Drivers and dispatchers who use a mobile two-way radio need both hands free while they talk. They need a small foot pedal switch that makes the radio transmit while the pedal is held down and returns it to listening when the foot lifts. Nothing may latch.

The pedal lies loose on a vehicle or office floor. The user finds it by feel, often lands to one side of the middle, and wears wet or gritty shoes. It must not slide away, and it must survive the weight of a foot pressing hard. People will catch the cable with their feet, and such a tug must not reach the electrical joints. The plug must stay on the radio in a moving vehicle, and come off without tools.

| Item | Target or limit |
|---|---|
| Yearly volume | 20,000 |
| Pedal, released, without cable | up to 100 mm wide, 110 mm long, 40 mm high |
| Mass without cable | up to 180 g |
| Force to start transmitting, 10 mm from the edge farthest from the user | 4 to 10 N |
| Foot travel at that edge | up to 8 mm |
| Foot load on the held pedal | 300 N, no lasting damage |
| Cable between pedal and plug | at least 1.4 m |
| Life | 100,000 presses |
| Surroundings | -10 to +60 °C; circuit in the pedal to IP54 |
| Room around the plug at the radio | 46 × 17 mm |
| Radio socket | 26-pin high-density D-sub, female; 4-40 UNC threaded posts 33.3 mm apart |
| Radio input | talk on pin 16, ground on pin 17; about 5 V, a few milliamps; transmits when the two are joined |

# The design

**What the foot does to it**

There are two load cases, far apart. Keying takes 4 to 10 N. A foot that presses hard brings 300 N, and a small switch must see none of that. So the tread needs a solid stop soon after the switch trips, and something must give between tread and switch, because moulded parts never stop at exactly the same height.

**A tread that works off centre**

A flat button sliding straight down is the obvious layout. In 40 mm of height its guides could overlap by about 25 mm. At a friction of 0.3 such a guide jams when pressed more than 25 / (2 × 0.3) = 42 mm off centre, and the edge of a 100 mm tread is 50 mm out. A hinge across the full width does not have this fault.

The treadle therefore turns on a 4 mm steel pin low at the user's end, 35 mm ahead of the middle. The pedal is 86 mm wide and 91 mm long. A 4° stroke moves the far edge 80.5 × sin 4° = 5.6 mm. Pin holes of 4.25 mm give 0.25 mm of play. The price is a stiffer press close to the pin.

**Getting 2 mm of travel to the switch**

I choose a sealed snap-action switch in the standard V case. It trips at 2 N after 1.2 ± 0.4 mm and has another 1.0 mm before its plunger bottoms.

It could stand upright under the tread, 26 mm from the pin, where the stroke is 1.8 mm. But nothing there gives. A tread only 0.5 mm low would bottom the plunger before the stops meet, and the foot would then stand on the switch.

Instead the switch lies on its side, and a bell-crank lever of 0.6 mm spring strip turns the tread's downward push into a forward one. A rounded pad under the tread presses the lever 15.8 mm behind its pivot and drops about 3.2 mm, which turns the lever 11.7°. The plunger sits 9.45 mm below the pivot and is asked for about 2.2 mm. I estimate 0.4 mm lost in flex and play. That leaves 1.8 mm: 0.6 mm past the nominal trip and 0.4 mm short of bottoming. If scatter does bottom the plunger, the lever bends by roughly 0.1 mm per newton and the switch is spared.

A steel bracket carries the lever's pivot. It sits on the switch and shares its two M3 screws, so fixed holes set the trip point and nobody adjusts it.

**Stops that carry the foot**

At the bottom of the stroke the skirt lands on the base's rim, and eight pairs of hollow pillars meet inside. Without the pillars the middle of the tread would sag toward the lever. Each pillar is 8 mm across with a 1.3 mm wall, an area of 27 mm². Even if one took all 300 N it would see 11 MPa. The load goes on through the base's floor into a 1.5 mm rubber sole, which is also meant to keep the pedal from sliding.

At the top, two hooks on the base catch the sills of two windows in the treadle's rear skirt.

**The return spring**

The spring stands round the middle rear pair of pillars, 48.5 mm behind the pin. It has 1.1 mm stainless wire, 15 mm outside diameter and four working coils, which gives about 1.2 N/mm. Fitted 4 mm short of its free 26 mm, it pushes with 4.8 N at rest. Its solid length is 6.6 mm and its pressed length about 18.6 mm, so it never closes up.

The switch trips near 2.9°. The spring then gives 1.2 × 6.5 = 7.8 N, which is 5.4 N at 70 mm from the pin. The lever adds 0.8 N, so the foot needs about 6 N there.

**Water and tugs**

Sealing a moving tread would need a bellows. Instead the skirt overlaps the base's walls, by more than 6 mm at the rear when released, except at its windows and the cable's notch. A slot in the front wall drains what gets in. The circuit is sealed by itself: the switch's leads are potted, and glue-lined sleeves cover both solder joints.

The 4.6 mm cable lies in a cradle under a screwed plate that closes the height to 3.8 mm, a squeeze of 17 per cent. A ring crimped on the jacket just inside the plate is there to take what friction does not; the buyer must name a pull to test it at.

**A plug that keeps its screws**

The plug is moulded round a bought connector in two shots. Polyethylene first encloses the solder joints and a second crimped ring. A hard elastomer, 90 Shore A, then forms the outside and a slotted tail that spreads the bending.

Two thumbscrews pass through 2.5 mm bores, 7 mm long. Their rolled threads are 2.85 mm wide, so they stay captive with no extra piece. They slide back 3.9 mm, which lets the plug seat before the threads start. Knobs of 7.1 mm on 33.3 mm centres span 40.4 mm, inside the plug's 41 mm.

**Materials and processes at 20,000 a year**

This volume pays for injection moulds. Treadle and base are ABS with walls of about 2.5 mm, drafted, with side cores for the pin holes, windows and hooks. A cast zinc base would be tougher, but even at half the thickness its floor alone, about 9.4 cm³, would weigh 63 g against 20 g and take the product past 180 g.

Bracket and lever come from progressive dies. The lever's hard strip needs bend radii of four to six thicknesses. The cable clamp is blanked from 1.5 mm steel. The hinge pin, lever rivet and thumbscrew shanks are cold headed, the return spring is coiled, and the sole is die cut. Switch, connector, cable, sleeves, rings, grommet, screws, nuts, clip and ties are bought.

**Order of assembly**

1. Crimp a ring on the cable, solder its cores to the connector, mould both shots, and screw the thumbscrews, with their knobs moulded on, through their bores.
2. Fit the grommet, thread the cable's free end through the base, and crimp on the ring.
3. Solder and sleeve the switch leads.
4. Rivet the lever into the bracket. Screw switch and bracket down from below into lock nuts.
5. Clamp the cable and seat the spring.
6. Lower the treadle 2 mm to the rear of its place and slide it forward onto the hooks. The 3 mm end gaps allow this.
7. Push in the hinge pin, which locks the treadle in place, and clip it. Stick on the sole.
8. Test switching and pin connections on every piece. Coil and tie the cable.

**Check against the brief**

| Target | Verdict |
|---|---|
| Pedal size | Met: 86 × 91 mm, about 34 mm high released, within 100 × 110 × 40 mm |
| Mass | Estimated at 143 g; to be weighed |
| Keying force | Met by calculation: about 6 to 7 N |
| Foot travel | Met: 5.6 mm of the 8 mm allowed |
| 300 N | To be tested; estimated peak 25 MPa, against about 45 MPa yield for ABS at room temperature; it is weaker at 60 °C, so test a held load there |
| Cable | Met: about 1.55 m free, 1.4 m needed |
| 100,000 presses | To be tested; the lever sees about 60 MPa at 2 N, the spring about 260 MPa; confirm the switch's rated life |
| Temperature, IP54 | To be tested; the protection covers the circuit, not the housing |
| Room at the radio | Met: 41 × 14.5 mm in 46 × 17 mm |
| Socket and posts | Met: 26 pins, screws 33.3 mm apart |
| Talk and ground pins | Wired to 16 and 17; gold contacts rated 30 V, 0.1 A suit a few milliamps at 5 V; to be proved on a radio before release |
| Release | Met: no latch, and the spring still pushes 4.8 N at rest |
| Plug held, freed by hand | Two finger-turned thumbscrews; vibration to be tested |
| Grip, feel, grit | To be tested: rubber sole, ribbed tread |

These weak spots stay open until tested or settled with the buyer:

- A switch that trips 0.4 mm late leaves only about 0.2 mm of margin. A rare pedal may not key, and the final test must catch it. Before release, add up the tolerances; if they eat the margin, move the pad nearer the lever's pivot.
- The tread is for a pressing foot, not for standing on one narrow heel. At 800 N I expect the ABS to yield at notches. If people will stand on it, these need larger radii.
- The spring will not carry a resting foot.
- A thumbscrew should pull out of its bore at about 50 N, an estimate still to be measured.

design.py (build123d, millimetres) builds the pieces and their assembly, and ends with product, the parts list, where each made piece names the folder of its shop programs. Its other words: bodies: what moves as one, the first standing still; joins: how the copies of a body hold; joints: a tree, each at 0 in the pose drawn; flexible: thin and springy; stops: copies that meet at the end of a range; followers: pushed along until they touch; springs: their two ends; cables: drawn only; order: each copy with the way it comes from, and how far; show: about six seconds of the product at work; set: formed after fitting; in_place: wound, tied or threaded where it sits; carries: the load of its use; yearly: how many are made in a year; spec: the ratings, loads, sizes and flows of such a product.

FILE: design.py
"""Push-to-talk foot switch: a hinged pedal over a microswitch, its cable and a moulded D-sub plug."""
from functools import cache
from math import cos, radians, sin, tan

from build123d import *


# Pedal. The treadle is drawn lying on the base's rim, and REST lifts it by its stroke.
WIDTH, LENGTH, WALL, DRAFT = 86, 91, 2.5, 1.5
WAIST_Y, TAPER = -13, 10  # the flanks narrow ahead of the waist
CORNERS = (7, 30, 12)  # radii at front, waist and rear
CREASE_Y, CREASE_Z, FRONT_Z, REAR_Z = 18.5, 30, 26, 25.5
CROWN, CREASE_R, EDGE_R = 0.9, 8, 4.5
RIBS, RIB_PITCH, RIB_R, RIB_SINK = 13, 5.4, 0.9, 0.25
RIB_FIELDS = ((12, 58), (1, 22.5))  # front and rear, measured from the crease
LABEL, LABEL_FROM = (47.5, 10.5, 0.5), 6
SOLE_Z, BASE_TOP, PAD_INSET, PAD_HOLE = 1.5, 16, 1.5, 8
RIM_Z = SOLE_Z + WALL
SIDE_GAP, END_GAP, ROOT_R = 0.6, 3, 0.4  # room between skirt and base, and the radius at the roots of walls
HINGE_Y, HINGE_Z, STROKE = -35, 10.5, 4
HINGE = Axis((0, HINGE_Y, HINGE_Z), (1, 0, 0))
REST = Pos(HINGE.position) * Rot(STROKE, 0, 0) * Pos(-HINGE.position)
RELIEF = ((HINGE_Y + 15, RIM_Z), (-LENGTH / 2, RIM_Z + 1.8))  # keeps the rim clear of the base near the hinge
PIN_D, PIN_HOLE, PIN_HEAD_D, PIN_HEAD_H, SPOT_D, SPOT_X = 4, 4.25, 6.5, 2, 7.6, 38.6
CLIP_D, CLIP_GROOVE, CLIP_T, GROOVE_W, END_PLAY = 7, 3.2, 0.6, 0.65, 0.5  # DIN 6799
GROOVE_Z = -2 * SPOT_X - END_PLAY
PIN_TIP = GROOVE_Z - 2
HOOK_X, HOOK_W, HOOK_L, HOOK_T, HOOK_PLAY = (-16, 16), 9, 6, 3, 1  # upper stop
HOOK_Y, HOOK_Z = LENGTH / 2 - 0.8, RIM_Z + 3
WEB, WEB_PITCH, WEB_Y, WEB_Z = 1.5, 30.5, (-34, -23), 18.5  # ribs under the treadle
NOSE_Y, NOSE_R = 11.5, 7  # the pressing pad; its place along the lever sets the switch's overtravel
SPRING_Y, SPRING_Z, SPRING_D, SPRING_WIRE, SPRING_COILS, SPRING_FREE = 13.5, 26, 15, 1.1, 4, 26
SPRING_FITTED = SPRING_Z - RIM_Z
GUSSET_R, GUSSET_H = SPRING_D / 2 - SPRING_WIRE - 0.3, 4  # ribs that centre each end of the spring; the upper ones are ramps
PILLAR_D, PILLAR_WALL, PILLAR_Z = 8, 1.3, 17  # pairs that meet as the rim lands, prop the tread and spare the switch
PILLAR_Y, SIDE_PILLARS = -7, ((28, WEB_Y[1]), (24, SPRING_Y), (16.5, 29))
PILLARS = [(0, PILLAR_Y), (0, SPRING_Y), *((side * x, y) for x, y in SIDE_PILLARS for side in (-1, 1))]
DRAIN_X, DRAIN_W = 28, 2  # slot near a corner of the base's front wall, behind the skirt

# Sealed snap-action switch in the standard V case (27.8 x 15.9 x 10.3, holes 22.2 x 10.3), about its plunger's axis
SWITCH, SWITCH_END, SWITCH_HOLE = (27.8, 15.9, 10.3), -4.8, 3.1
SWITCH_HOLES = ((-2, -13.1), (20.2, -2.8))
SWITCH_AT = Vector(-15, -14.8, 5)
PLUNGER_AT = SWITCH_AT + (0, 0, SWITCH[2] / 2)
PLUNGER_D, PLUNGER_OUT, PLUNGER_IN, PLUNGER_TRAVEL, PLUNGER_SPRING = 3.6, 2.8, 3.6, 2.2, 7
POTTING, LEAD_D, LEAD_R, LEAD_END = (5.2, 11), 1.6, 3, 8  # the resin-filled end, and the two leads that are potted in it
LEAD_BENDS = ((32, -8), (36, -12.5))  # normally open and common
SLEEVE_L, SLEEVE_T, SLEEVE_GRIP = 16, 0.6, 0.06
SCREW_D, SCREW_HOLE, SCREW_Z, SINK_D, SEAT_D = 3, 3.4, SOLE_Z + 1.8, 6.2, 9.6

# Bracket and lever
SHEET, BEND_R, EAR, EAR_R = 0.8, 0.8, 3.5, 3
LEVER_T, LEVER_R, LEVER_EAR, HEEL_R = 0.6, 2.4, 4.7, 3.6  # spring strip: it gives 0.1 mm a newton at the plunger, so a bottomed switch is not crushed
BRACKET_W, LEVER_W, TONGUE = 18, 15.6, 7
RIVET_D, RIVET_HOLE, RIVET_HEAD, RIVET_PLAY = 2, 2.1, (3.5, 1), 0.3
TENON_D, TENON_HOLE, TENON_HEAD = 1.5, 1.6, (2.4, 0.5)
SHOULDER_Z = SHEET - BRACKET_W - RIVET_PLAY
PLATE = (-TONGUE, -SWITCH[1] - 0.5, SWITCH_END + SWITCH[0] + 1, 1)
ARM_W, LONG_ARM, SHORT_ARM, ARM_BACK = 8, 22, 12.5, 7.7
WINDOW, WINDOW_Y = (ARM_W + 1.4, 3), 2.7
PIVOT_Y = PLUNGER_OUT + ARM_BACK
BRACKET_AT = SWITCH_AT + (0, 0, SWITCH[2])
PIVOT = BRACKET_AT + (0, PIVOT_Y, SHEET + EAR)

# Cable and its clamp
CABLE_D, CORE_D, TIE_D = 4.6, 1, 1.3
CABLE_Z, JACKET_Y, GROMMET_D, GROMMET_Y = 10.5, 23.5, 7, LENGTH / 2 - 6.85
CLAMP, CLAMP_Y, CLAMP_Z, CLAMP_X = (21, 8, 1.5), 31.5, 12, 6.5
CLAMP_HOLE, CLAMP_R, BOSS_D, PILOT_D, PILOT_L, NOTCH_W = 3.2, 3, 6, 2.3, 8.7, 8
COIL_AT, COIL_START, COIL_STEP = Vector(114, 56, 0), 100, -40
LOW, HIGH = TIE_D + CABLE_D / 2, TIE_D + 1.5 * CABLE_D
COIL = [  # a row for each loop: its radius at every step, its height at the ties, and its height beyond them
    ((46, 45.5, 45.5, 45.5, 45, 41.5, 46, 47, 45.5), HIGH, HIGH),
    ((41, 41, 41, 41, 38, 29.5, 28, 30.5, 35.5), HIGH, HIGH),
    ((36.5, 35, 36, 36, 36, 37.5, 36, 36.5, 37), HIGH, LOW),
    ((36.5, 35, 36, 41, 41, 41.5, 44, 43.5, 41.5), LOW, LOW),
    ((41, 41, 41, 45.5, 46.5, 48.5, 50.5, 50.5, 48), LOW, LOW),
    ((46, 45.5, 45.5), LOW, LOW),
]
TIE_R, TIE_ANGLES = 41, (100, 20)
PEDAL_LEAD = ((4.5, 54, 10), (12.5, 64, 9), (30, 75, HIGH), (59, 87, HIGH), (88, 98, HIGH))
PLUG_LEAD = ((166, 50, LOW), (170, 26, LOW), (166.5, 2, 6))

# D-sub plug, high density, shell size A, 26 pins (IEC 60807 shell); origin in the middle of the flange's front face
FLANGE, SCREW_PITCH, FLANGE_HOLE = (39.1, 12.5, 0.8), 33.3, 3.05
SHELL, SHELL_T, SHELL_L, SHELL_ANGLE = (25.25, 8.36, 2.5), 0.4, 5.9, 10
REAR_SHELL_T, CUP_Y, CUP_L, CUP_D, CONTACT_D = 1.1, 4.8, 3, 1.2, 0.76
CONTACT_PITCH, ROW_PITCH = 2.29, 1.98
ROWS = ((1, 0.25, 9), (0, -0.25, 9), (-1, 0.25, 8))  # the male face, pins 1 to 26: row, stagger in pitches, count
CONTACTS = [((k - 4 + shift) * CONTACT_PITCH, row * ROW_PITCH) for row, shift, count in ROWS for k in range(count)]
TALK_PIN, GROUND_PIN = 16, 17  # on the radio's accessory port
DIMPLES, DIMPLE_PITCH, DIMPLE = 5, 3.8, (3.4, 2)
PLUG_W, PLUG_T, PLUG_SIDE, PLUG_L, PLUG_R, PLUG_CORNER = 41, 14.5, 19.3, 22.6, 3, 5
LIP, POST_ROOM = 1, 5.8  # a lip in front of the flange holds the connector, and leaves room for the radio's posts
NECK = ((18, 12.5, 6.9), (21.5, 11, 6.7), (23, 8.2, 6.3), (25, 6.2, 5.7), (27.5, 5.2, 5.2))  # y, half width, half height
TAIL_END, TAIL_D = 46.5, (9.4, 7.2)
SLOTS, SLOT_Y, SLOT_PITCH, SLOT_W, SLOT_CORE = 4, 32, 3, 1.5, 4
PANEL_W, PANEL_SIDE, PANEL_L, GROOVE = 31, 14.3, 16.7, (1, 0.5)
GRIPS, GRIP_Y, GRIP_PITCH, GRIP_W, GRIP_L, GRIP_DEEP = 3, 7.9, 3.8, 2.5, 3.7, 0.5
INNER_W, INNER_T, INNER_END, KEY_D, KEY_Y, KEY_PITCH = (23, 21), 8.6, 19.5, 2.6, 14.3, (13.6, 4.4)
PLUG_JACKET_Y, RING_Y, RING_L, RING_AF = 13, 14.5, 3, 5.8
THREAD_D, THREAD_PITCH, THREAD_L, TIP_Y, SHANK_D = 2.845, 0.635, 5, -3.5, 2.43  # 4-40 UNC
KNURL_D, KNURL_L, KNURL_END = 4, 2.5, 30.5
SEAT_Y, BORE_STEP, BORE_D, BORE_L = 19.8, 5.4, 2.5, 7
KNOB_D, KNOB_Y, KNOB_END, KNOB_NECK = 7.1, 22, 33.2, 5.6
PLUG_AT = Pos(139, -52.4, PLUG_T / 2) * Rot(0, 0, -25)
SCREW_X = (-SCREW_PITCH / 2, SCREW_PITCH / 2)

UP, DOWN = (Align.CENTER, Align.CENTER, Align.MIN), (Align.CENTER, Align.CENTER, Align.MAX)


def under(z):
    """A sketch plane at height z that faces down, for what tapers downward."""
    return Plane((0, 0, z), x_dir=(-1, 0, 0), z_dir=(0, 0, -1))


def across(y):
    """A sketch plane across the cable at y, which faces the rear."""
    return Plane((0, y, 0), x_dir=(-1, 0, 0), z_dir=(0, 1, 0))


def flank_corners(side=0, end=0):
    """The corners (x, y, radius) of the pedal's right flank, set in by side, and by end at front and rear."""
    x, y = WIDTH / 2 - side, LENGTH / 2 - end
    nose = x - (y + WAIST_Y) * tan(radians(TAPER))
    return [(*at, radius - side) for at, radius in zip(((nose, -y), (x, WAIST_Y), (x, y)), CORNERS)]


def plan(side=0, end=0):
    """The pedal's outline, set in likewise."""
    corners = flank_corners(side, end)
    with BuildSketch() as outline:
        Polygon(*[(x, y) for x, y, _ in corners], *[(-x, y) for x, y, _ in corners[::-1]], align=None)
        for _, y, radius in corners:
            fillet(outline.vertices().filter_by_position(Axis.Y, y - 0.1, y + 0.1), radius)
    return outline.sketch


def roof(drop=0):
    """The tread in side view: a crowned slope forward from the crease, and a flat one to the rear."""
    crease, nose = Vector(CREASE_Y, CREASE_Z - drop), Vector(-LENGTH / 2 - 1, FRONT_Z - drop)
    with BuildLine():
        front = Spline(crease, (crease + nose) / 2 + (0, CROWN), nose)
        rear = Line(crease, (LENGTH / 2 + 1, REAR_Z - drop))
    return front.edge(), rear.edge()


@cache
def hood(inset=0):
    """The treadle's outer body, or that body set in all round."""
    front, rear = roof(inset)
    with BuildPart() as body:
        with BuildSketch(Plane.XY.offset(RIM_Z)):
            add(plan(inset, inset))
        extrude(amount=CREASE_Z, taper=DRAFT)
        with BuildSketch(Plane.YZ) as side:
            with BuildLine():
                add([front, rear])
                Polyline(front @ 1, ((front @ 1).X, 0), ((rear @ 1).X, 0), rear @ 1)
            make_face()
            fillet(side.vertices().sort_by(Axis.Y)[-1], CREASE_R - inset)
        extrude(amount=WIDTH, both=True, mode=Mode.INTERSECT)
        tread = body.faces().filter_by(lambda face: face.normal_at().Z > 0.5)
        fillet(tread.edges().filter_by(lambda edge: abs((edge @ 0).X + (edge @ 1).X) > 1 or abs((edge @ 0).Y - CREASE_Y) > CREASE_R), EDGE_R - inset)
    return body.part


def grip_rib(line, start, end):
    """A half-round rib along the tread, between two distances from the crease."""
    path = Plane.YZ * line.trim(start / line.length, end / line.length)
    with BuildPart() as rib:
        with BuildSketch(Plane(path @ 0, x_dir=(1, 0, 0), z_dir=path % 0)):
            Circle(RIB_R)
        sweep(path=path)
        fillet(rib.faces().filter_by(GeomType.PLANE).edges(), RIB_R - 0.1)
    return rib.part


def web_sections(plane, spots):
    """The drafted sections of ribs that hang from the tread."""
    with BuildSketch(plane) as sections, Locations([(at, CREASE_Z) for at in spots]):
        Trapezoid(WEB, CREASE_Z - WEB_Z, 89.3, rotation=180, align=(Align.CENTER, Align.MIN))
    return sections.sketch


def webs():
    # What hangs under the tread: the spring's seat, deep ribs at the sides and over the switch, the upper pillars and the pressing pad
    nose_z = PIVOT.Z + LEVER_EAR + LEVER_T + NOSE_R
    seat, rib, nose = (REST.inverse() * Pos(at) for at in ((0, SPRING_Y, SPRING_Z), (0, SPRING_Y, nose_z), (SWITCH_AT.X, NOSE_Y, nose_z)))
    with BuildPart() as part:
        for plane, at in ((Plane.XZ, 0), (Plane.YZ, rib.position.Y)):
            extrude(web_sections(plane, [at]), LENGTH / 2, both=True)
        with BuildPart(mode=Mode.INTERSECT), Locations(seat):
            Box(2 * WIDTH, 2 * LENGTH, CREASE_Z, align=UP)
            Cone(PILLAR_D / 2 - 0.5, GUSSET_R, GUSSET_H, align=DOWN)
        for plane, spots in ((Plane.XZ, (-WEB_PITCH, WEB_PITCH)), (Plane.YZ, WEB_Y)):
            extrude(web_sections(plane, spots), LENGTH / 2, both=True)
        extrude(web_sections(Plane.XZ.offset(-PILLAR_Y), [0]), LENGTH / 2, dir=(0, -1, 0))
        with Locations([(*at, PILLAR_Z) for at in PILLARS]):
            Cone(PILLAR_D / 2, PILLAR_D / 2 + 0.15, CREASE_Z - PILLAR_Z, align=UP)
            Cone(PILLAR_D / 2 - PILLAR_WALL, PILLAR_D / 2 - PILLAR_WALL - 0.15, CREASE_Z - PILLAR_Z, align=UP, mode=Mode.SUBTRACT)
        with BuildSketch(Plane(nose.position)):
            Trapezoid(WEB + 0.2, NOSE_R, 88, align=(Align.CENTER, Align.MIN))
        revolve(axis=Axis(nose.position, (-1, 0, 0)), revolution_arc=180)
        add(hood(WALL / 2), mode=Mode.INTERSECT)
    return part.part


def cable_notch():
    # The opening in the rear skirt that passes over the cable
    with BuildPart() as part:
        with BuildSketch(across(LENGTH / 2 - 2 * WALL)) as notch:
            with Locations((0, RIM_Z - 1)):
                Trapezoid(NOTCH_W, CABLE_Z + CABLE_D / 2 + 2 - RIM_Z, 87, align=(Align.CENTER, Align.MIN))
            fillet(notch.vertices().group_by(Axis.Y)[-1], 3)
        extrude(amount=3 * WALL)
    return part.part


def hook_windows(depth=3 * WALL):
    # Two windows in the rear skirt, in which the base's hooks travel
    travel = (LENGTH / 2 - HINGE_Y) * sin(radians(STROKE))
    with BuildPart() as part:
        with BuildSketch(across(LENGTH / 2 - 2 * WALL)), Locations([(x, HOOK_Z) for x in HOOK_X]):
            RectangleRounded(HOOK_W + 2 * HOOK_PLAY, HOOK_T + travel + HOOK_PLAY, 0.5, align=(Align.CENTER, Align.MIN))
        extrude(amount=depth)
    return part.part


def below_rim():
    """All that lies under the treadle's rim."""
    with BuildPart() as part:
        with BuildSketch(Plane.YZ):
            Polygon((LENGTH, RIM_Z), *RELIEF, (-LENGTH, RELIEF[1][1]), (-LENGTH, -LENGTH), (LENGTH, -LENGTH), align=None)
        extrude(amount=WIDTH, both=True)
    return part.part


def make_treadle():
    front, _ = roof()
    ribs = [grip_rib(line, *field) for line, field in zip(roof(RIB_SINK), RIB_FIELDS)]
    label = Plane.YZ * front.trim(LABEL_FROM / front.length, 1)
    with BuildPart() as part:
        add(hood())
        add(hood(WALL), mode=Mode.SUBTRACT)
        with GridLocations(RIB_PITCH, 0, RIBS, 1):
            add(ribs)
        with BuildSketch(Plane(label @ 0, x_dir=(1, 0, 0), z_dir=(label % 0).cross(Vector(1, 0, 0))).offset(-LABEL[2])):
            Rectangle(*LABEL[:2])
        extrude(amount=1, taper=-10, mode=Mode.SUBTRACT)
        add(webs())
        add([cable_notch(), hook_windows(), below_rim()], mode=Mode.SUBTRACT)
        with BuildSketch(Plane.YZ.offset(SPOT_X), Plane.YZ.offset(-SPOT_X - WALL)), Locations((HINGE_Y, HINGE_Z)):
            Circle(SPOT_D / 2)
        extrude(amount=WALL, mode=Mode.SUBTRACT)
        with Locations(HINGE.position):
            Cylinder(PIN_HOLE / 2, WIDTH, rotation=(0, 90, 0), mode=Mode.SUBTRACT)
    return part.part


def make_base():
    screws = [(SWITCH_AT.X + x, SWITCH_AT.Y + y) for x, y in SWITCH_HOLES]
    bosses = [(x, CLAMP_Y, CLAMP_Z) for x in (-CLAMP_X, CLAMP_X)]
    pillars, height = [(*at, RIM_Z) for at in PILLARS], PILLAR_Z - RIM_Z
    with BuildPart() as part:
        with BuildSketch(under(RIM_Z)):
            add(plan())
        extrude(amount=WALL, taper=DRAFT)
        fillet(part.edges().group_by(Axis.Z)[0], 1)
        # Walls
        with BuildSketch(Plane.XY.offset(RIM_Z)):
            add(plan(WALL + SIDE_GAP, WALL + END_GAP))
        extrude(amount=BASE_TOP - RIM_Z, taper=DRAFT)
        with BuildSketch(under(BASE_TOP)):
            add(plan(2 * WALL + SIDE_GAP, 2 * WALL + END_GAP))
        extrude(amount=BASE_TOP - RIM_Z, taper=0.6, mode=Mode.SUBTRACT)
        # Seats of the switch, lower pillars, and cradle and bosses of the cable clamp
        with Locations([(*at, RIM_Z) for at in screws]):
            Cone(SEAT_D / 2 + 0.4, SEAT_D / 2, SWITCH_AT.Z - RIM_Z, align=UP)
        with Locations(pillars):
            Cone(PILLAR_D / 2 + 0.2, PILLAR_D / 2, height, align=UP)
            Cone(PILLAR_D / 2 - PILLAR_WALL - 0.2, PILLAR_D / 2 - PILLAR_WALL, height, align=UP, mode=Mode.SUBTRACT)
        with BuildSketch(Plane.XY.offset(RIM_Z)), Locations((0, CLAMP_Y)):
            Rectangle(2 * CLAMP_X, WEB + 0.3)
        extrude(amount=CABLE_Z - RIM_Z, taper=1)
        with Locations(bosses):
            Cone(BOSS_D / 2 + 0.15, BOSS_D / 2, CLAMP_Z - RIM_Z, align=DOWN)
        rim, *floor = part.faces().filter_by_position(Axis.Z, RIM_Z - 0.01, RIM_Z + 0.01).sort_by_distance((WIDTH, 0, RIM_Z))
        fillet(rim.inner_wires().edges() + ShapeList(floor).edges(), ROOT_R)
        # Four ribs that centre the spring on its pillar
        with BuildSketch(Plane.XY.offset(RIM_Z)), Locations((0, SPRING_Y)), PolarLocations(GUSSET_R, 4):
            Rectangle(GUSSET_R - PILLAR_D / 2 + 0.5, WEB, align=(Align.MAX, Align.CENTER))
        extrude(amount=GUSSET_H / 2, taper=5)
        # Hooks of the upper stop
        with Locations([REST * Pos(x, HOOK_Y - HOOK_L / 2, HOOK_Z) for x in HOOK_X]):
            Box(HOOK_W, HOOK_L, HOOK_T, align=UP)
        # Drain, and holes for screws, cable and pin
        with BuildSketch(across(-LENGTH / 2)), Locations((DRAIN_X, RIM_Z)):
            Trapezoid(DRAIN_W + 0.5, BASE_TOP, 89, rotation=180, align=(Align.CENTER, Align.MAX))
        extrude(amount=3 * WALL + END_GAP, mode=Mode.SUBTRACT)
        with Locations([(*at, SCREW_Z) for at in screws]):
            Cylinder(SCREW_HOLE / 2, WALL, align=UP, mode=Mode.SUBTRACT)
            Cone(SINK_D / 2 + 0.1, SINK_D / 2, SCREW_Z, align=DOWN, mode=Mode.SUBTRACT)
        with Locations(bosses):
            Cone(PILOT_D / 2 - 0.08, PILOT_D / 2, PILOT_L, align=DOWN, mode=Mode.SUBTRACT)
        for y, d in ((CLAMP_Y, CABLE_D), (GROMMET_Y, GROMMET_D)):
            with Locations((0, y, CABLE_Z)):
                Cylinder(d / 2, 2 * WALL, rotation=(90, 0, 0), mode=Mode.SUBTRACT)
        with Locations(HINGE.position):
            Cylinder(PIN_HOLE / 2, WIDTH, rotation=(0, 90, 0), mode=Mode.SUBTRACT)
    return part.part


def make_pad():
    with BuildPart() as part:  # non-slip sole
        with BuildSketch():
            add(plan(PAD_INSET, PAD_INSET))
            with Locations((SWITCH_AT.X, SWITCH_AT.Y)), Locations(*SWITCH_HOLES):
                Circle(PAD_HOLE / 2, mode=Mode.SUBTRACT)
        extrude(amount=SOLE_Z)
    return part.part


def make_hinge_pin():
    with BuildPart() as part:
        Cylinder(PIN_HEAD_D / 2, PIN_HEAD_H, align=UP)
        fillet(part.edges().sort_by(Axis.Z)[-1], PIN_HEAD_H - 0.3)
        Cylinder(PIN_D / 2, -PIN_TIP, align=DOWN)
        chamfer(part.edges().sort_by(Axis.Z)[0], 0.3)
        with Locations((0, 0, GROOVE_Z)):
            Cylinder(PIN_D, GROOVE_W, align=DOWN, mode=Mode.SUBTRACT)
            Cylinder(CLIP_GROOVE / 2, GROOVE_W, align=DOWN)
    return part.part


def make_clip():
    with BuildPart() as part:
        with BuildSketch():
            Circle(CLIP_D / 2)
            Circle(CLIP_GROOVE / 2, mode=Mode.SUBTRACT)
            Rectangle(CLIP_D, 0.84 * CLIP_GROOVE, align=(Align.MIN, Align.CENTER), mode=Mode.SUBTRACT)
        extrude(amount=CLIP_T)
    return part.part


def coil_spring(d, wire, length):
    with BuildPart() as part:
        Cylinder(d / 2, length, align=UP)
        Cylinder(d / 2 - wire, length, align=UP, mode=Mode.SUBTRACT)
    return part.part


def make_return_spring():
    return coil_spring(SPRING_D, SPRING_WIRE, SPRING_FITTED)


def make_switch_spring():
    return coil_spring(PLUNGER_D - 0.4, 0.3, PLUNGER_SPRING)


def make_switch():
    middle, end = SWITCH[2] / 2, SWITCH_END + SWITCH[0]
    with BuildPart() as part:
        with BuildSketch():
            with Locations((SWITCH_END, 0)):
                RectangleRounded(*SWITCH[:2], 2, align=(Align.MIN, Align.MAX))
            with Locations(*SWITCH_HOLES):
                Circle(SWITCH_HOLE / 2, mode=Mode.SUBTRACT)
        extrude(amount=SWITCH[2])
        with BuildSketch(), Locations((end - 2, -SWITCH[1])):
            RectangleRounded(POTTING[0] + 2, POTTING[1], 0.5, align=(Align.MIN, Align.MIN))
        extrude(amount=SWITCH[2])
        for x, y in LEAD_BENDS:
            with BuildLine(Plane.XY.offset(middle)):
                FilletPolyline((end, y), (x, y), (x, LEAD_END), radius=LEAD_R)
            with BuildSketch(Plane.YZ.offset(end)), Locations((y, middle)):
                Circle(LEAD_D / 2)
            sweep()
        with BuildSketch(Plane.XZ), Locations((0, middle)):
            Circle(PLUNGER_D / 2 + 0.05)
        extrude(amount=PLUNGER_IN + PLUNGER_SPRING, mode=Mode.SUBTRACT)
    return part.part

def make_switch_plunger():
    with BuildPart() as part:
        with BuildSketch() as half:
            with Locations((0, PLUNGER_OUT)):
                Rectangle(PLUNGER_D / 2, PLUNGER_OUT + PLUNGER_IN, align=(Align.MIN, Align.MAX))
            fillet(half.vertices().group_by(Axis.Y)[-1].sort_by(Axis.X)[-1], PLUNGER_D / 2 - 0.1)
        revolve(axis=Axis.Y)
    return part.part


def make_terminal_sleeve():
    with BuildPart() as part:  # shrunk over the soldered joint of a lead and a core, and onto the insulation of both
        Cylinder(LEAD_D / 2 + SLEEVE_T, SLEEVE_L)
        chamfer(part.edges().filter_by(GeomType.CIRCLE), SLEEVE_T / 2)
        Cylinder((LEAD_D - SLEEVE_GRIP) / 2, SLEEVE_L, align=DOWN, mode=Mode.SUBTRACT)
        Cylinder(CORE_D / 2, SLEEVE_L, align=UP, mode=Mode.SUBTRACT)
    return part.part


def yoke(width, holes, sheet, radius, ear):
    """A channel of sheet with two round ears, about the rivet's axis; its back lies below."""
    with BuildPart() as part:
        with BuildSketch(Plane.XZ):
            with Locations((0, ear)):
                RectangleRounded(width, 4 * ear + 2 * sheet, radius + sheet)
                RectangleRounded(width - 2 * sheet, 4 * ear, radius, mode=Mode.SUBTRACT)
        extrude(amount=EAR_R, both=True)
        with BuildSketch(Plane.YZ):
            Circle(EAR_R)
            Rectangle(2 * EAR_R, 2 * ear, align=(Align.CENTER, Align.MAX))
        extrude(amount=width, both=True, mode=Mode.INTERSECT)
        for side, d in zip((-1, 1), holes):
            with BuildSketch(Plane.YZ):
                Circle(d / 2)
            extrude(amount=side * width, mode=Mode.SUBTRACT)
    return part.part


def make_bracket():
    x0, y0, x1, y1 = PLATE
    with BuildPart() as part:
        with BuildSketch() as blank:
            Polygon((x0, y0), (x1, y0), (x1, y1), (TONGUE, y1), (TONGUE, PIVOT_Y), (x0, PIVOT_Y), align=None)
            fillet(blank.vertices().filter_by_position(Axis.Y, y0, y1), 1)
            with Locations((0, WINDOW_Y)):
                RectangleRounded(*WINDOW, 0.5, mode=Mode.SUBTRACT)
            with Locations(*SWITCH_HOLES):
                Circle(SWITCH_HOLE / 2, mode=Mode.SUBTRACT)
        extrude(amount=SHEET)
        with Locations((0, PIVOT_Y, SHEET + EAR)):
            add(yoke(BRACKET_W, (TENON_HOLE, RIVET_HOLE), SHEET, BEND_R, EAR))
    return part.part


def make_lever():
    heel, top = LEVER_T - ARM_BACK, LEVER_EAR + LEVER_T
    with BuildPart() as part:
        with BuildSketch(Plane.YZ) as side:
            Polygon((-ARM_BACK, -SHORT_ARM), (heel, -SHORT_ARM), (heel, LEVER_EAR), (LONG_ARM, LEVER_EAR), (LONG_ARM, top), (-ARM_BACK, top), align=None)
            fillet(side.vertices().sort_by_distance((-ARM_BACK, top))[0], HEEL_R + LEVER_T)
            fillet(side.vertices().sort_by_distance((heel, LEVER_EAR))[0], HEEL_R)
        extrude(amount=ARM_W / 2, both=True)
        fillet(part.edges().filter_by(Axis.Z).group_by(Axis.Y)[-1] + part.edges().filter_by(Axis.Y).group_by(Axis.Z)[0], 1)
        add(yoke(LEVER_W, (RIVET_HOLE, RIVET_HOLE), LEVER_T, LEVER_R, LEVER_EAR), rotation=(0, 180, 0))
    return part.part


def rivet_blank(tenon):
    with BuildPart() as part:  # its shoulder takes the setting blow, so the ears can't close on the lever
        Cylinder(RIVET_HEAD[0] / 2, RIVET_HEAD[1], align=UP)
        fillet(part.edges().sort_by(Axis.Z)[-1], RIVET_HEAD[1] / 2)
        Cylinder(RIVET_D / 2, -SHOULDER_Z, align=DOWN)
        Cylinder(TENON_D / 2, tenon - SHOULDER_Z, align=DOWN)
    return part.part


def make_rivet():
    with BuildPart() as part:
        add(rivet_blank(SHEET))
        with Locations((0, 0, SHOULDER_Z - SHEET)):
            Cylinder(TENON_HEAD[0] / 2, TENON_HEAD[1], align=DOWN)
    return part.part


def make_cable_clamp():
    with BuildPart() as part:
        with BuildSketch():
            RectangleRounded(*CLAMP[:2], CLAMP_R)
            with GridLocations(2 * CLAMP_X, 0, 2, 1):
                Circle(CLAMP_HOLE / 2, mode=Mode.SUBTRACT)
        extrude(amount=CLAMP[2])
    return part.part


def pan_screw(d, length, head_d):
    with BuildPart() as part:
        Cylinder(head_d / 2, 2.4, align=UP)
        fillet(part.edges().sort_by(Axis.Z)[-1], 1.2)
        Cylinder(d / 2, length, align=DOWN)
        with BuildSketch(under(2.4)):
            Rectangle(3, 0.7)
            Rectangle(0.7, 3)
        extrude(amount=1.4, mode=Mode.SUBTRACT)
    return part.part


def make_switch_screw():
    return pan_screw(SCREW_D, 18, 5.6)


def make_lock_nut():
    with BuildPart() as part:
        with BuildSketch():
            RegularPolygon(5.5 / 2, 6, major_radius=False)
        extrude(amount=2.4)
        Cylinder(2.5, 4, align=UP)
        Cylinder(SCREW_D / 2, 4, align=UP, mode=Mode.SUBTRACT)
    return part.part


def make_clamp_screw():
    return pan_screw(2.9, 9.5, 5.5)


def make_grommet():
    with BuildPart() as part:
        with BuildSketch():
            with Locations((CABLE_D / 2, 0)):
                Rectangle((GROMMET_D - CABLE_D) / 2, WALL, align=(Align.MIN, Align.CENTER))
                with GridLocations(0, WALL + 1.1, 1, 2):
                    RectangleRounded(2.4, 1.2, 0.3, align=(Align.MIN, Align.CENTER))
        revolve(axis=Axis.Y)
    return part.part


def make_twist_tie():
    with BuildPart() as part:
        with BuildSketch(Plane.XZ, mode=Mode.PRIVATE) as loop:
            RectangleRounded(3 * CABLE_D + TIE_D, 2 * CABLE_D + TIE_D, (CABLE_D + TIE_D) / 2)
        path = loop.sketch.wire()
        with BuildSketch(Plane(path @ 0, z_dir=path % 0)):
            Circle(TIE_D / 2)
        sweep(path=path)
        with Locations((1.5 * CABLE_D + TIE_D, 0, CABLE_D / 2)):  # the twist
            Sphere(TIE_D)
    return part.part


def dee(grow=0):
    """The D of the shell's opening, wide side up, grown all round."""
    w, h, r = SHELL[0] + 2 * grow, SHELL[1] + 2 * grow, SHELL[2] + grow
    with BuildSketch() as outline:
        Trapezoid(w + 2 * r * (1 / tan(radians(45 - SHELL_ANGLE / 2)) - 1), h, 90 - SHELL_ANGLE, rotation=180)
        fillet(outline.vertices(), r)
    return outline.sketch


@cache
def make_connector_shell():
    with BuildPart() as part:
        with BuildSketch(across(0)):
            RectangleRounded(*FLANGE[:2], 1.5)
            with GridLocations(SCREW_PITCH, 0, 2, 1):
                Circle(FLANGE_HOLE / 2, mode=Mode.SUBTRACT)
        extrude(amount=FLANGE[2])
        for grow, start, end, mode in ((SHELL_T, -SHELL_L, 0, Mode.ADD), (REAR_SHELL_T, 0, CUP_Y, Mode.ADD), (0, -SHELL_L, CUP_Y, Mode.SUBTRACT)):
            with BuildSketch(across(start)):
                add(dee(grow))
            extrude(amount=end - start, mode=mode)
        for z, mode in ((SHELL[1] / 2, Mode.ADD), (SHELL[1] / 2 + SHELL_T, Mode.SUBTRACT)):
            with BuildSketch(under(z)), Locations((0, -SHELL_L / 2)), GridLocations(DIMPLE_PITCH, 0, DIMPLES, 1):
                SlotOverall(*DIMPLE, rotation=90)
            extrude(amount=0.25, taper=55, mode=mode)
    return part.part


def make_connector_insulator():
    with BuildPart() as part:
        with BuildSketch(Plane.XZ):
            add(dee())
            with Locations(CONTACTS):
                Circle(CONTACT_D / 2, mode=Mode.SUBTRACT)
        extrude(amount=-CUP_Y)
    return part.part


def make_connector_pin():
    with BuildPart() as part:
        with BuildSketch(across(0.6 - SHELL_L)):
            Circle(CONTACT_D / 2)
        extrude(amount=SHELL_L - 0.6 + CUP_Y)
        fillet(part.edges().sort_by(Axis.Y)[0], 0.3)
        with BuildSketch(across(CUP_Y)):
            Circle(CUP_D / 2)
        extrude(amount=CUP_L)
    return part.part


def make_grip_ring():
    with BuildPart() as part:
        with BuildSketch(across(RING_Y)):
            RegularPolygon(RING_AF / 2, 6, major_radius=False)
            Circle(CABLE_D / 2, mode=Mode.SUBTRACT)
        extrude(amount=RING_L)
    return part.part


def core_path(pin):
    """The way of a core from the jacket's end to the solder cup of that pin."""
    x, z = CONTACTS[pin - 1]
    off = CORE_D if pin == GROUND_PIN else -CORE_D
    return Edge.make_spline([(off, PLUG_JACKET_Y, off), (x, CUP_Y + CUP_L, z)], [(0, -1, 0), (0, -1, 0)])


def cable_end(length=TAIL_END):
    # The jacket within the plug and the two cores that run on to their solder cups
    with BuildPart() as part:
        with BuildSketch(across(PLUG_JACKET_Y)):
            Circle(CABLE_D / 2)
        extrude(amount=length)
        for path in map(core_path, (TALK_PIN, GROUND_PIN)):
            with BuildSketch(Plane(path @ 0, z_dir=path % 0)):
                Circle(CORE_D / 2)
            sweep(path=path)
    return part.part


@cache
def inner_form():
    # The outside of the inner mould, with four holes that key the plug body
    front, rear = (w / 2 for w in INNER_W)
    with BuildPart() as part:
        with BuildSketch() as outline:
            Polygon((-front, 0), (front, 0), (front, KEY_Y), (rear, INNER_END), (-rear, INNER_END), (-front, KEY_Y), align=None)
            fillet(outline.vertices().filter_by_position(Axis.Y, CUP_Y + 1, INNER_END), 2)
        extrude(amount=INNER_T / 2, taper=3)
        split(bisect_by=across(CUP_Y))
        with Locations((0, KEY_Y)), GridLocations(*KEY_PITCH, 2, 2):
            Cone(KEY_D / 2, KEY_D / 2 + 0.2, INNER_T / 2, align=UP, mode=Mode.SUBTRACT)
        mirror(about=Plane.XY)
    return part.part


def make_inner_mould():
    contact = make_connector_pin()
    with BuildPart() as part:
        add(inner_form())
        add([cable_end(), make_grip_ring(), *(Pos(x, 0, z) * contact for x, z in CONTACTS)], mode=Mode.SUBTRACT)
    return part.part


def arched(width, side, length, radius):
    """An outline with a straight front and an arched rear."""
    with BuildSketch() as outline:
        with BuildLine():
            Polyline((-width / 2, side), (-width / 2, -2), (width / 2, -2), (width / 2, side))
            ThreePointArc((width / 2, side), (0, length), (-width / 2, side))
        make_face()
        fillet(outline.vertices().group_by(Axis.Y)[-1], radius)
    return outline.sketch


def plug_block(inset=0):
    """The upper half of the plug's rounded block, or that half set in all round."""
    with BuildPart() as part:
        with BuildSketch():
            add(arched(PLUG_W - 2 * inset, PLUG_SIDE - inset, PLUG_L - inset, PLUG_CORNER - inset))
        extrude(amount=PLUG_T / 2 - inset, taper=DRAFT)
        fillet(part.edges().group_by(Axis.Z)[-1].filter_by_position(Axis.Y, 0, PLUG_L), PLUG_R - inset)
        split(bisect_by=across(-LIP))
    return part.part


def screw_bores():
    # Each thumbscrew's bore: room for the radio's post and the thread, the narrow part that keeps it captive, and the knob's seat
    with BuildPart() as part:
        for x in SCREW_X:
            with BuildSketch(Plane((x, 0, 0))):
                Polygon((0, -LIP), (POST_ROOM / 2, -LIP), (POST_ROOM / 2, 0), (FLANGE_HOLE / 2, 0), (FLANGE_HOLE / 2, FLANGE[2]),
                        (FLANGE_HOLE / 2 - 0.05, BORE_STEP), (BORE_D / 2, BORE_STEP), (BORE_D / 2, BORE_STEP + BORE_L), (BORE_D / 2 + 0.15, SEAT_Y),
                        (KNOB_NECK / 2 + 0.2, SEAT_Y), (KNOB_NECK / 2 + 0.3, PLUG_L), (0, PLUG_L), align=None)
            revolve(axis=Axis((x, 0, 0), (0, 1, 0)))
    return part.part


def plug_form():
    """The outside of the plug body."""
    with BuildPart() as grips:
        with BuildSketch(under(PLUG_T / 2)), Locations((0, GRIP_Y)), GridLocations(PLUG_W, GRIP_PITCH, 2, GRIPS):
            RectangleRounded(2 * GRIP_L, GRIP_W, 0.8)
        extrude(amount=PLUG_T / 2, taper=1)
        add(plug_block(GRIP_DEEP), mode=Mode.SUBTRACT)
    with BuildPart() as part:
        add(plug_block())
        add(grips, mode=Mode.SUBTRACT)
        with BuildSketch(under(PLUG_T / 2)):
            add(arched(PANEL_W, PANEL_SIDE, PANEL_L, PLUG_R))
            offset(amount=-GROOVE[0], mode=Mode.SUBTRACT)
        extrude(amount=GROOVE[1], mode=Mode.SUBTRACT)
        mirror(about=Plane.XY)
        for y, half_w, half_h in NECK:
            with BuildSketch(across(y)):
                Ellipse(half_w, half_h)
        loft()
        with Locations(across(NECK[-1][0])):
            Cone(TAIL_D[0] / 2, TAIL_D[1] / 2, TAIL_END - NECK[-1][0], align=UP)
        fillet(part.edges().sort_by(Axis.Y)[-1], 0.6)
        for k in range(SLOTS):  # slots at the sides and above and below, in turn
            with BuildSketch(across(SLOT_Y + k * SLOT_PITCH - SLOT_W / 2)):
                with PolarLocations(SLOT_CORE / 2, 2, start_angle=90 * k):
                    Rectangle(PLUG_T, PLUG_T, align=(Align.MIN, Align.CENTER))
            extrude(amount=SLOT_W, mode=Mode.SUBTRACT)
    return part.part


def make_plug_body():
    with BuildPart() as part:
        add(plug_form())
        with BuildSketch(across(-LIP)):
            add(dee())
        extrude(amount=LIP + CUP_Y, mode=Mode.SUBTRACT)
        for insert in (make_connector_shell(), inner_form(), cable_end(), screw_bores()):
            add(insert, mode=Mode.SUBTRACT)
    return part.part


def make_thumbscrew_shank():
    with BuildPart() as part:
        with Locations((0, 0, KNURL_END)):
            Cylinder(KNURL_D / 2, KNURL_L, align=DOWN)
            fillet(part.edges().filter_by(GeomType.CIRCLE), 0.3)
            Cylinder(SHANK_D / 2, KNURL_END - TIP_Y, align=DOWN)
        with Locations((0, 0, TIP_Y)):
            Cylinder(THREAD_D / 2, THREAD_L, align=UP)
        chamfer(part.edges().group_by(Axis.Z)[0], 0.3)
    return part.part


def make_thumbscrew_knob():
    with BuildPart() as part:
        with Locations((0, 0, KNOB_END)):
            Cylinder(KNOB_D / 2, KNOB_END - KNOB_Y, align=DOWN)
            fillet(part.edges().sort_by(Axis.Z)[-1], 0.7)
        with Locations((0, 0, SEAT_Y)):
            Cylinder(KNOB_NECK / 2, KNOB_Y - SEAT_Y, align=UP)
        add(make_thumbscrew_shank(), mode=Mode.SUBTRACT)
    return part.part


def on_plug(x, y, z=0):
    return (PLUG_AT * Pos(x, y, z)).position


def on_coil(radius, angle, z):
    return COIL_AT + (radius * cos(radians(angle)), radius * sin(radians(angle)), z)


def lead(d, finish, points):
    """A cable through points, heading at each from the one before to the next."""
    points = [Vector(p) for p in points]
    ways = [(b - a).normalized() for a, b in zip(points, points[1:])]
    ways = [ways[0], *((a + b).normalized() for a, b in zip(ways, ways[1:])), ways[-1]]
    return {"d": d, "finish": finish, "through": [["frame", list(p), list(way)] for p, way in zip(points, ways)]}


if __name__ == "__main__":
    sleeve, tie, contact = make_terminal_sleeve(), make_twist_tie(), make_connector_pin()
    shank, knob = make_thumbscrew_shank(), make_thumbscrew_knob()
    switch_screw, nut, clamp_screw, ring = make_switch_screw(), make_lock_nut(), make_clamp_screw(), make_grip_ring()
    pin_at = Pos(SPOT_X, HINGE_Y, HINGE_Z) * Rot(0, 90, 0)
    assembly = Compound(children=[
        Pos() * make_base(),  # Base-1
        REST * make_treadle(),  # Treadle-1
        Pos() * make_pad(),  # Pad-1
        pin_at * make_hinge_pin(),  # Hinge pin-1
        pin_at * Pos(0, 0, GROOVE_Z - CLIP_T) * Rot(0, 0, 90) * make_clip(),  # Clip-1
        Pos(0, SPRING_Y, RIM_Z) * make_return_spring(),  # Return spring-1
        Pos(SWITCH_AT) * make_switch(),  # Switch-1
        Pos(PLUNGER_AT) * make_switch_plunger(),  # Switch plunger-1
        Pos(PLUNGER_AT - (0, PLUNGER_IN, 0)) * Rot(90, 0, 0) * make_switch_spring(),  # Switch spring-1
        *[Pos(PLUNGER_AT + (x, LEAD_END, 0)) * Rot(-90, 0, 0) * sleeve for x, _ in LEAD_BENDS],  # Terminal sleeve
        Pos(BRACKET_AT) * make_bracket(),  # Bracket-1
        Pos(PIVOT) * make_lever(),  # Lever-1
        Pos(PIVOT + (BRACKET_W / 2 + RIVET_PLAY, 0, 0)) * Rot(0, 90, 0) * make_rivet(),  # Rivet-1
        *[Pos(SWITCH_AT.X + x, SWITCH_AT.Y + y, SCREW_Z) * Rot(180, 0, 0) * switch_screw for x, y in SWITCH_HOLES],  # Switch screw
        *[Pos(BRACKET_AT + (x, y, SHEET)) * nut for x, y in SWITCH_HOLES],  # Lock nut
        Pos(0, CLAMP_Y, CLAMP_Z) * make_cable_clamp(),  # Cable clamp-1
        *[Pos(x, CLAMP_Y, CLAMP_Z + CLAMP[2]) * clamp_screw for x in (-CLAMP_X, CLAMP_X)],  # Clamp screw
        Pos(0, GROMMET_Y, CABLE_Z) * make_grommet(),  # Grommet-1
        *[Pos(on_coil(TIE_R, angle, TIE_D + CABLE_D)) * Rot(0, 0, angle) * tie for angle in TIE_ANGLES],  # Twist tie
        PLUG_AT * make_connector_shell(),  # Connector shell-1
        PLUG_AT * make_connector_insulator(),  # Connector insulator-1
        *[PLUG_AT * Pos(x, 0, z) * contact for x, z in CONTACTS],  # Connector pin
        PLUG_AT * ring,  # Grip ring-1
        Pos(0, CLAMP_Y - CLAMP[1] / 2 - RING_L - RING_Y, CABLE_Z) * ring,  # Grip ring-2
        PLUG_AT * make_inner_mould(),  # Inner mould-1
        PLUG_AT * make_plug_body(),  # Plug body-1
        *[PLUG_AT * Pos(x, 0, 0) * Rot(-90, 0, 0) * shank for x in SCREW_X],  # Thumbscrew shank
        *[PLUG_AT * Pos(x, 0, 0) * Rot(-90, 0, 0) * knob for x in SCREW_X],  # Thumbscrew knob
    ])

X, Y, Z = [1, 0, 0], [0, 1, 0], [0, 0, 1]
PLUG_WAY = on_plug(0, 1) - on_plug(0, 0)
MICROSWITCH = "sealed miniature snap-action microswitch, V case, normally open, with two potted leads, IP67, gold contacts, 30 V 0.1 A, 2 N"
CONNECTOR = "D-sub HD26 male connector, solder cups"
loops = [on_coil(r, COIL_START + k * COIL_STEP, tied if k < 4 else free) for radii, tied, free in COIL for k, r in enumerate(radii)]
no, com = (PLUNGER_AT + (x, LEAD_END, 0) for x, _ in LEAD_BENDS)

product = {
    "name": "Push-to-talk foot switch",
    "yearly": 20000,
    "pieces": {
        "Base": {"folder": "base", "material": "ABS", "finish": "#4e6a78 plastic"},
        "Treadle": {"folder": "treadle", "material": "ABS", "finish": "#4e6a78 plastic"},
        "Pad": {"folder": "pad", "material": "rubber NR", "finish": "black rubber"},
        "Hinge pin": {"folder": "hinge_pin", "material": "cold-heading steel C10C", "finish": "zinc steel"},
        "Return spring": {"folder": "return_spring", "material": "stainless spring steel 301", "finish": "stainless steel"},
        "Bracket": {"folder": "bracket", "material": "steel DC01", "finish": "zinc steel"},
        "Rivet": {"folder": "rivet", "material": "cold-heading steel C10C", "finish": "zinc steel", "set": True},
        "Lever": {"folder": "lever", "material": "stainless spring steel 301", "finish": "stainless steel"},
        "Cable clamp": {"folder": "cable_clamp", "material": "steel DC01", "finish": "zinc steel"},
        "Inner mould": {"folder": "inner_mould", "material": "LDPE", "finish": "white plastic"},
        "Plug body": {"folder": "plug_body", "material": "TPE", "finish": "#1c2230 plastic"},  # a hard grade, 90 Shore A, which keeps the thumbscrews captive
        "Thumbscrew shank": {"folder": "thumbscrew_shank", "material": "cold-heading steel C10C", "finish": "nickel"},
        "Thumbscrew knob": {"folder": "thumbscrew_knob", "material": "ABS", "finish": "#262d3b plastic"},
        "Clip": {"bought": "DIN6799 3.2"},
        "Switch screw": {"bought": "ISO7045 M3x18"},
        "Lock nut": {"bought": "ISO10511 M3"},
        "Clamp screw": {"bought": "TAPPING 2.9x9.5"},
        "Switch": {"bought": MICROSWITCH, "material": "PBT-GF30", "finish": "black plastic", "grams": 7},
        "Switch plunger": {"bought": MICROSWITCH, "material": "PBT-GF30", "finish": "red plastic", "grams": 0.1},
        "Switch spring": {"bought": MICROSWITCH, "material": "stainless spring steel 301", "finish": "stainless steel"},
        "Terminal sleeve": {"bought": "glue-lined heat-shrink sleeve 4:1", "material": "LDPE", "finish": "black plastic"},
        "Grommet": {"bought": "rubber grommet for a 4.6 mm cable in a 7 mm hole", "material": "rubber", "finish": "black rubber", "grams": 0.2},
        "Twist tie": {"bought": "twist tie, covered wire 1.3 mm", "material": "PVC", "finish": "black plastic", "grams": 0.2, "flexible": True},  # soft steel wire in PVC
        "Connector shell": {"bought": CONNECTOR, "material": "steel DC01", "finish": "nickel", "grams": 5},
        "Connector insulator": {"bought": CONNECTOR, "material": "PBT-GF30", "finish": "black plastic", "grams": 1.4},
        "Connector pin": {"bought": CONNECTOR, "material": "brass C260", "finish": "gold", "grams": 0.06},
        "Grip ring": {"bought": "crimp ring for 4.6 mm cable", "material": "steel DC01", "finish": "zinc steel", "grams": 0.3},
    },
    "bodies": {
        "frame": ["Base-1"], "treadle": ["Treadle-1"], "lever": ["Lever-1"], "plunger": ["Switch plunger-1"],
        **{f"thumbscrew {k}": [f"Thumbscrew shank-{k}", f"Thumbscrew knob-{k}"] for k in (1, 2)},
    },
    "joins": [
        ["Pad-1", "Base-1", "glue"],
        *[[f"Terminal sleeve-{k}", "Switch-1", "press"] for k in (1, 2)],  # shrunk on with heat, and sealed by their glue lining
        ["Clip-1", "Hinge pin-1", "snap"],
        ["Grommet-1", "Base-1", "snap"],
        ["Rivet-1", "Bracket-1", "stake"],
        ["Inner mould-1", "Connector insulator-1", "overmould"],  # it grips the solder cups and the cable
        ["Inner mould-1", "Grip ring-1", "overmould"],
        ["Plug body-1", "Inner mould-1", "overmould"],
        ["Plug body-1", "Connector shell-1", "overmould"],
        *[[f"Thumbscrew knob-{k}", f"Thumbscrew shank-{k}", "overmould"] for k in (1, 2)],
    ],

    "joints": [
        {"name": "press", "type": "hinge", "on": "frame", "moves": "treadle", "at": HINGE.position, "axis": [-1, 0, 0], "range": [0, STROKE]},
        {"name": "lever", "type": "hinge", "on": "frame", "moves": "lever", "at": PIVOT, "axis": [-1, 0, 0], "range": [0, 12]},
        {"name": "plunger", "type": "slide", "on": "frame", "moves": "plunger", "at": PLUNGER_AT, "axis": [0, -1, 0], "range": [0, PLUNGER_TRAVEL]},
        # Captive and free here; on the radio they screw into its 4-40 posts
        *[{"name": f"thumbscrew {k}", "type": "turn-slide", "on": "frame", "moves": f"thumbscrew {k}", "at": on_plug(x, SEAT_Y), "axis": PLUG_WAY,
           "range": [0, BORE_STEP - TIP_Y - THREAD_L]} for k, x in enumerate(SCREW_X, 1)],
    ],
    "stops": [{"joint": "press", "at": at, "between": ["Treadle-1", "Base-1"]} for at in (0, STROKE)],
    "followers": [  # the switch's plunger pushes the lever back against the treadle
        {"joint": "lever", "between": ["Lever-1", "Treadle-1"], "toward": -1},
        {"joint": "plunger", "between": ["Switch plunger-1", "Lever-1"], "toward": -1},
    ],
    "springs": [
        {"copy": "Return spring-1", "from": ["frame", [0, SPRING_Y, RIM_Z]], "to": ["treadle", [0, SPRING_Y, SPRING_Z]]},
        {"copy": "Switch spring-1", "from": ["frame", PLUNGER_AT - (0, PLUNGER_IN + PLUNGER_SPRING, 0)], "to": ["plunger", PLUNGER_AT - (0, PLUNGER_IN, 0)]},
    ],
    "carries": [{"on": ["Treadle-1"], "newtons": 300}],
    # The IP number is that of the circuit: a sealed switch, potted leads and sealed joints; the housing only sheds and drains water
    "spec": {"volts": 5, "ip": 54, "size": [None, None, 34], "work": [{"drive": "press", "by": "foot", "out": "plunger", "travel": 2, "newtons": 2}]},
    "cables": [  # one two-core cable, drawn as its jacket and its four stripped ends, which are soldered on
        lead(CABLE_D, "#1f2224 rubber", [(0, JACKET_Y, CABLE_Z), (0, GROMMET_Y, CABLE_Z), (0.8, LENGTH / 2, CABLE_Z), *PEDAL_LEAD, *loops, *PLUG_LEAD,
                                         on_plug(0, TAIL_END), on_plug(0, TAIL_END - 4), on_plug(0, PLUG_JACKET_Y)]),
        lead(CORE_D, "red plastic", [(-0.7, JACKET_Y, CABLE_Z), (1, JACKET_Y - 1.5, CABLE_Z), (8, 20, CABLE_Z), (12, 13, CABLE_Z), no + (0, SLEEVE_L / 2 + 1, 0), no + (0, SLEEVE_L / 2, 0), no]),
        lead(CORE_D, "black plastic", [(0.7, JACKET_Y, CABLE_Z), (3, JACKET_Y - 0.8, CABLE_Z), (10, 21, CABLE_Z), (15.5, 11, CABLE_Z), com + (0, SLEEVE_L / 2 + 1, 0), com + (0, SLEEVE_L / 2, 0), com]),
        *[lead(CORE_D, finish, [on_plug(*core_path(pin) @ t) for t in (0, 0.1, 0.5, 0.9, 1)]) for pin, finish in ((TALK_PIN, "red plastic"), (GROUND_PIN, "black plastic"))],
    ],
    "order": [
        {"group": "plug", "steps": [  # inner mould, plug body and knobs are moulded in place, not pushed on
            {"put": ["Connector shell-1", "Connector insulator-1", *[f"Connector pin-{k + 1}" for k in range(len(CONTACTS))]]},
            {"put": ["Grip ring-1"], "from": PLUG_WAY, "travel": 20},
            {"put": ["Inner mould-1"], "from": PLUG_WAY, "travel": 20},
            {"put": ["Plug body-1"], "from": PLUG_WAY, "travel": 30},
            *[step for k in (1, 2) for step in (
                {"group": f"thumbscrew {k}", "steps": [{"put": [f"Thumbscrew shank-{k}"]}, {"put": [f"Thumbscrew knob-{k}"], "from": PLUG_WAY, "travel": 15}]},
                {"put": [f"@thumbscrew {k}"], "from": PLUG_WAY, "travel": 35})]]},
        {"put": ["Base-1"]},
        {"put": ["Grommet-1"], "from": Y, "travel": 15},
        {"put": ["@plug"], "from": Z, "travel": 30},  # its cable is threaded through the grommet
        {"put": ["Grip ring-2"], "from": Z, "travel": 15},  # slipped over the cable's end and crimped
        {"group": "switch", "steps": [{"put": ["Switch-1", "Switch plunger-1", "Switch spring-1"]}, {"put": ["Terminal sleeve-1", "Terminal sleeve-2"], "from": Y, "travel": 10}]},
        {"put": ["@switch"], "from": Z, "travel": 25},
        {"group": "actuator", "steps": [{"put": ["Bracket-1"]}, {"put": ["Lever-1"], "from": Z, "travel": 20}, {"put": ["Rivet-1"], "from": X, "travel": 20}]},
        {"put": ["@actuator"], "from": Z, "travel": 25},
        {"put": ["Switch screw-1", "Switch screw-2"], "from": [0, 0, -1], "travel": 25},
        {"put": ["Lock nut-1", "Lock nut-2"], "from": Z, "travel": 15},
        {"put": ["Cable clamp-1"], "from": Z, "travel": 15},
        {"put": ["Clamp screw-1", "Clamp screw-2"], "from": Z, "travel": 20},
        {"put": ["Return spring-1"], "from": Z, "travel": 25},
        {"put": ["Treadle-1"], "path": [[0, 2, 0], [0, 0, 35]]},
        {"put": ["Hinge pin-1"], "from": X, "travel": 85},
        {"put": ["Clip-1"], "from": [0, -1, 0], "travel": 20},
        {"put": ["Pad-1"], "from": [0, 0, -1], "travel": 10},
        {"put": ["Twist tie-1", "Twist tie-2"], "in_place": "tied"},
    ],
    "show": [{"move": {"thumbscrew 1.slide": -TIP_Y, "thumbscrew 2.slide": -TIP_Y}, "seconds": 0.5},
             {"move": {f"thumbscrew {k}.{part}": to for k in (1, 2) for part, to in (("slide", 0), ("turn", -720))}, "seconds": 1},
             *[{"move": {"press": angle}, "seconds": 0.75} for angle in (STROKE, 0, STROKE, STROKE, STROKE, 0)]],
}
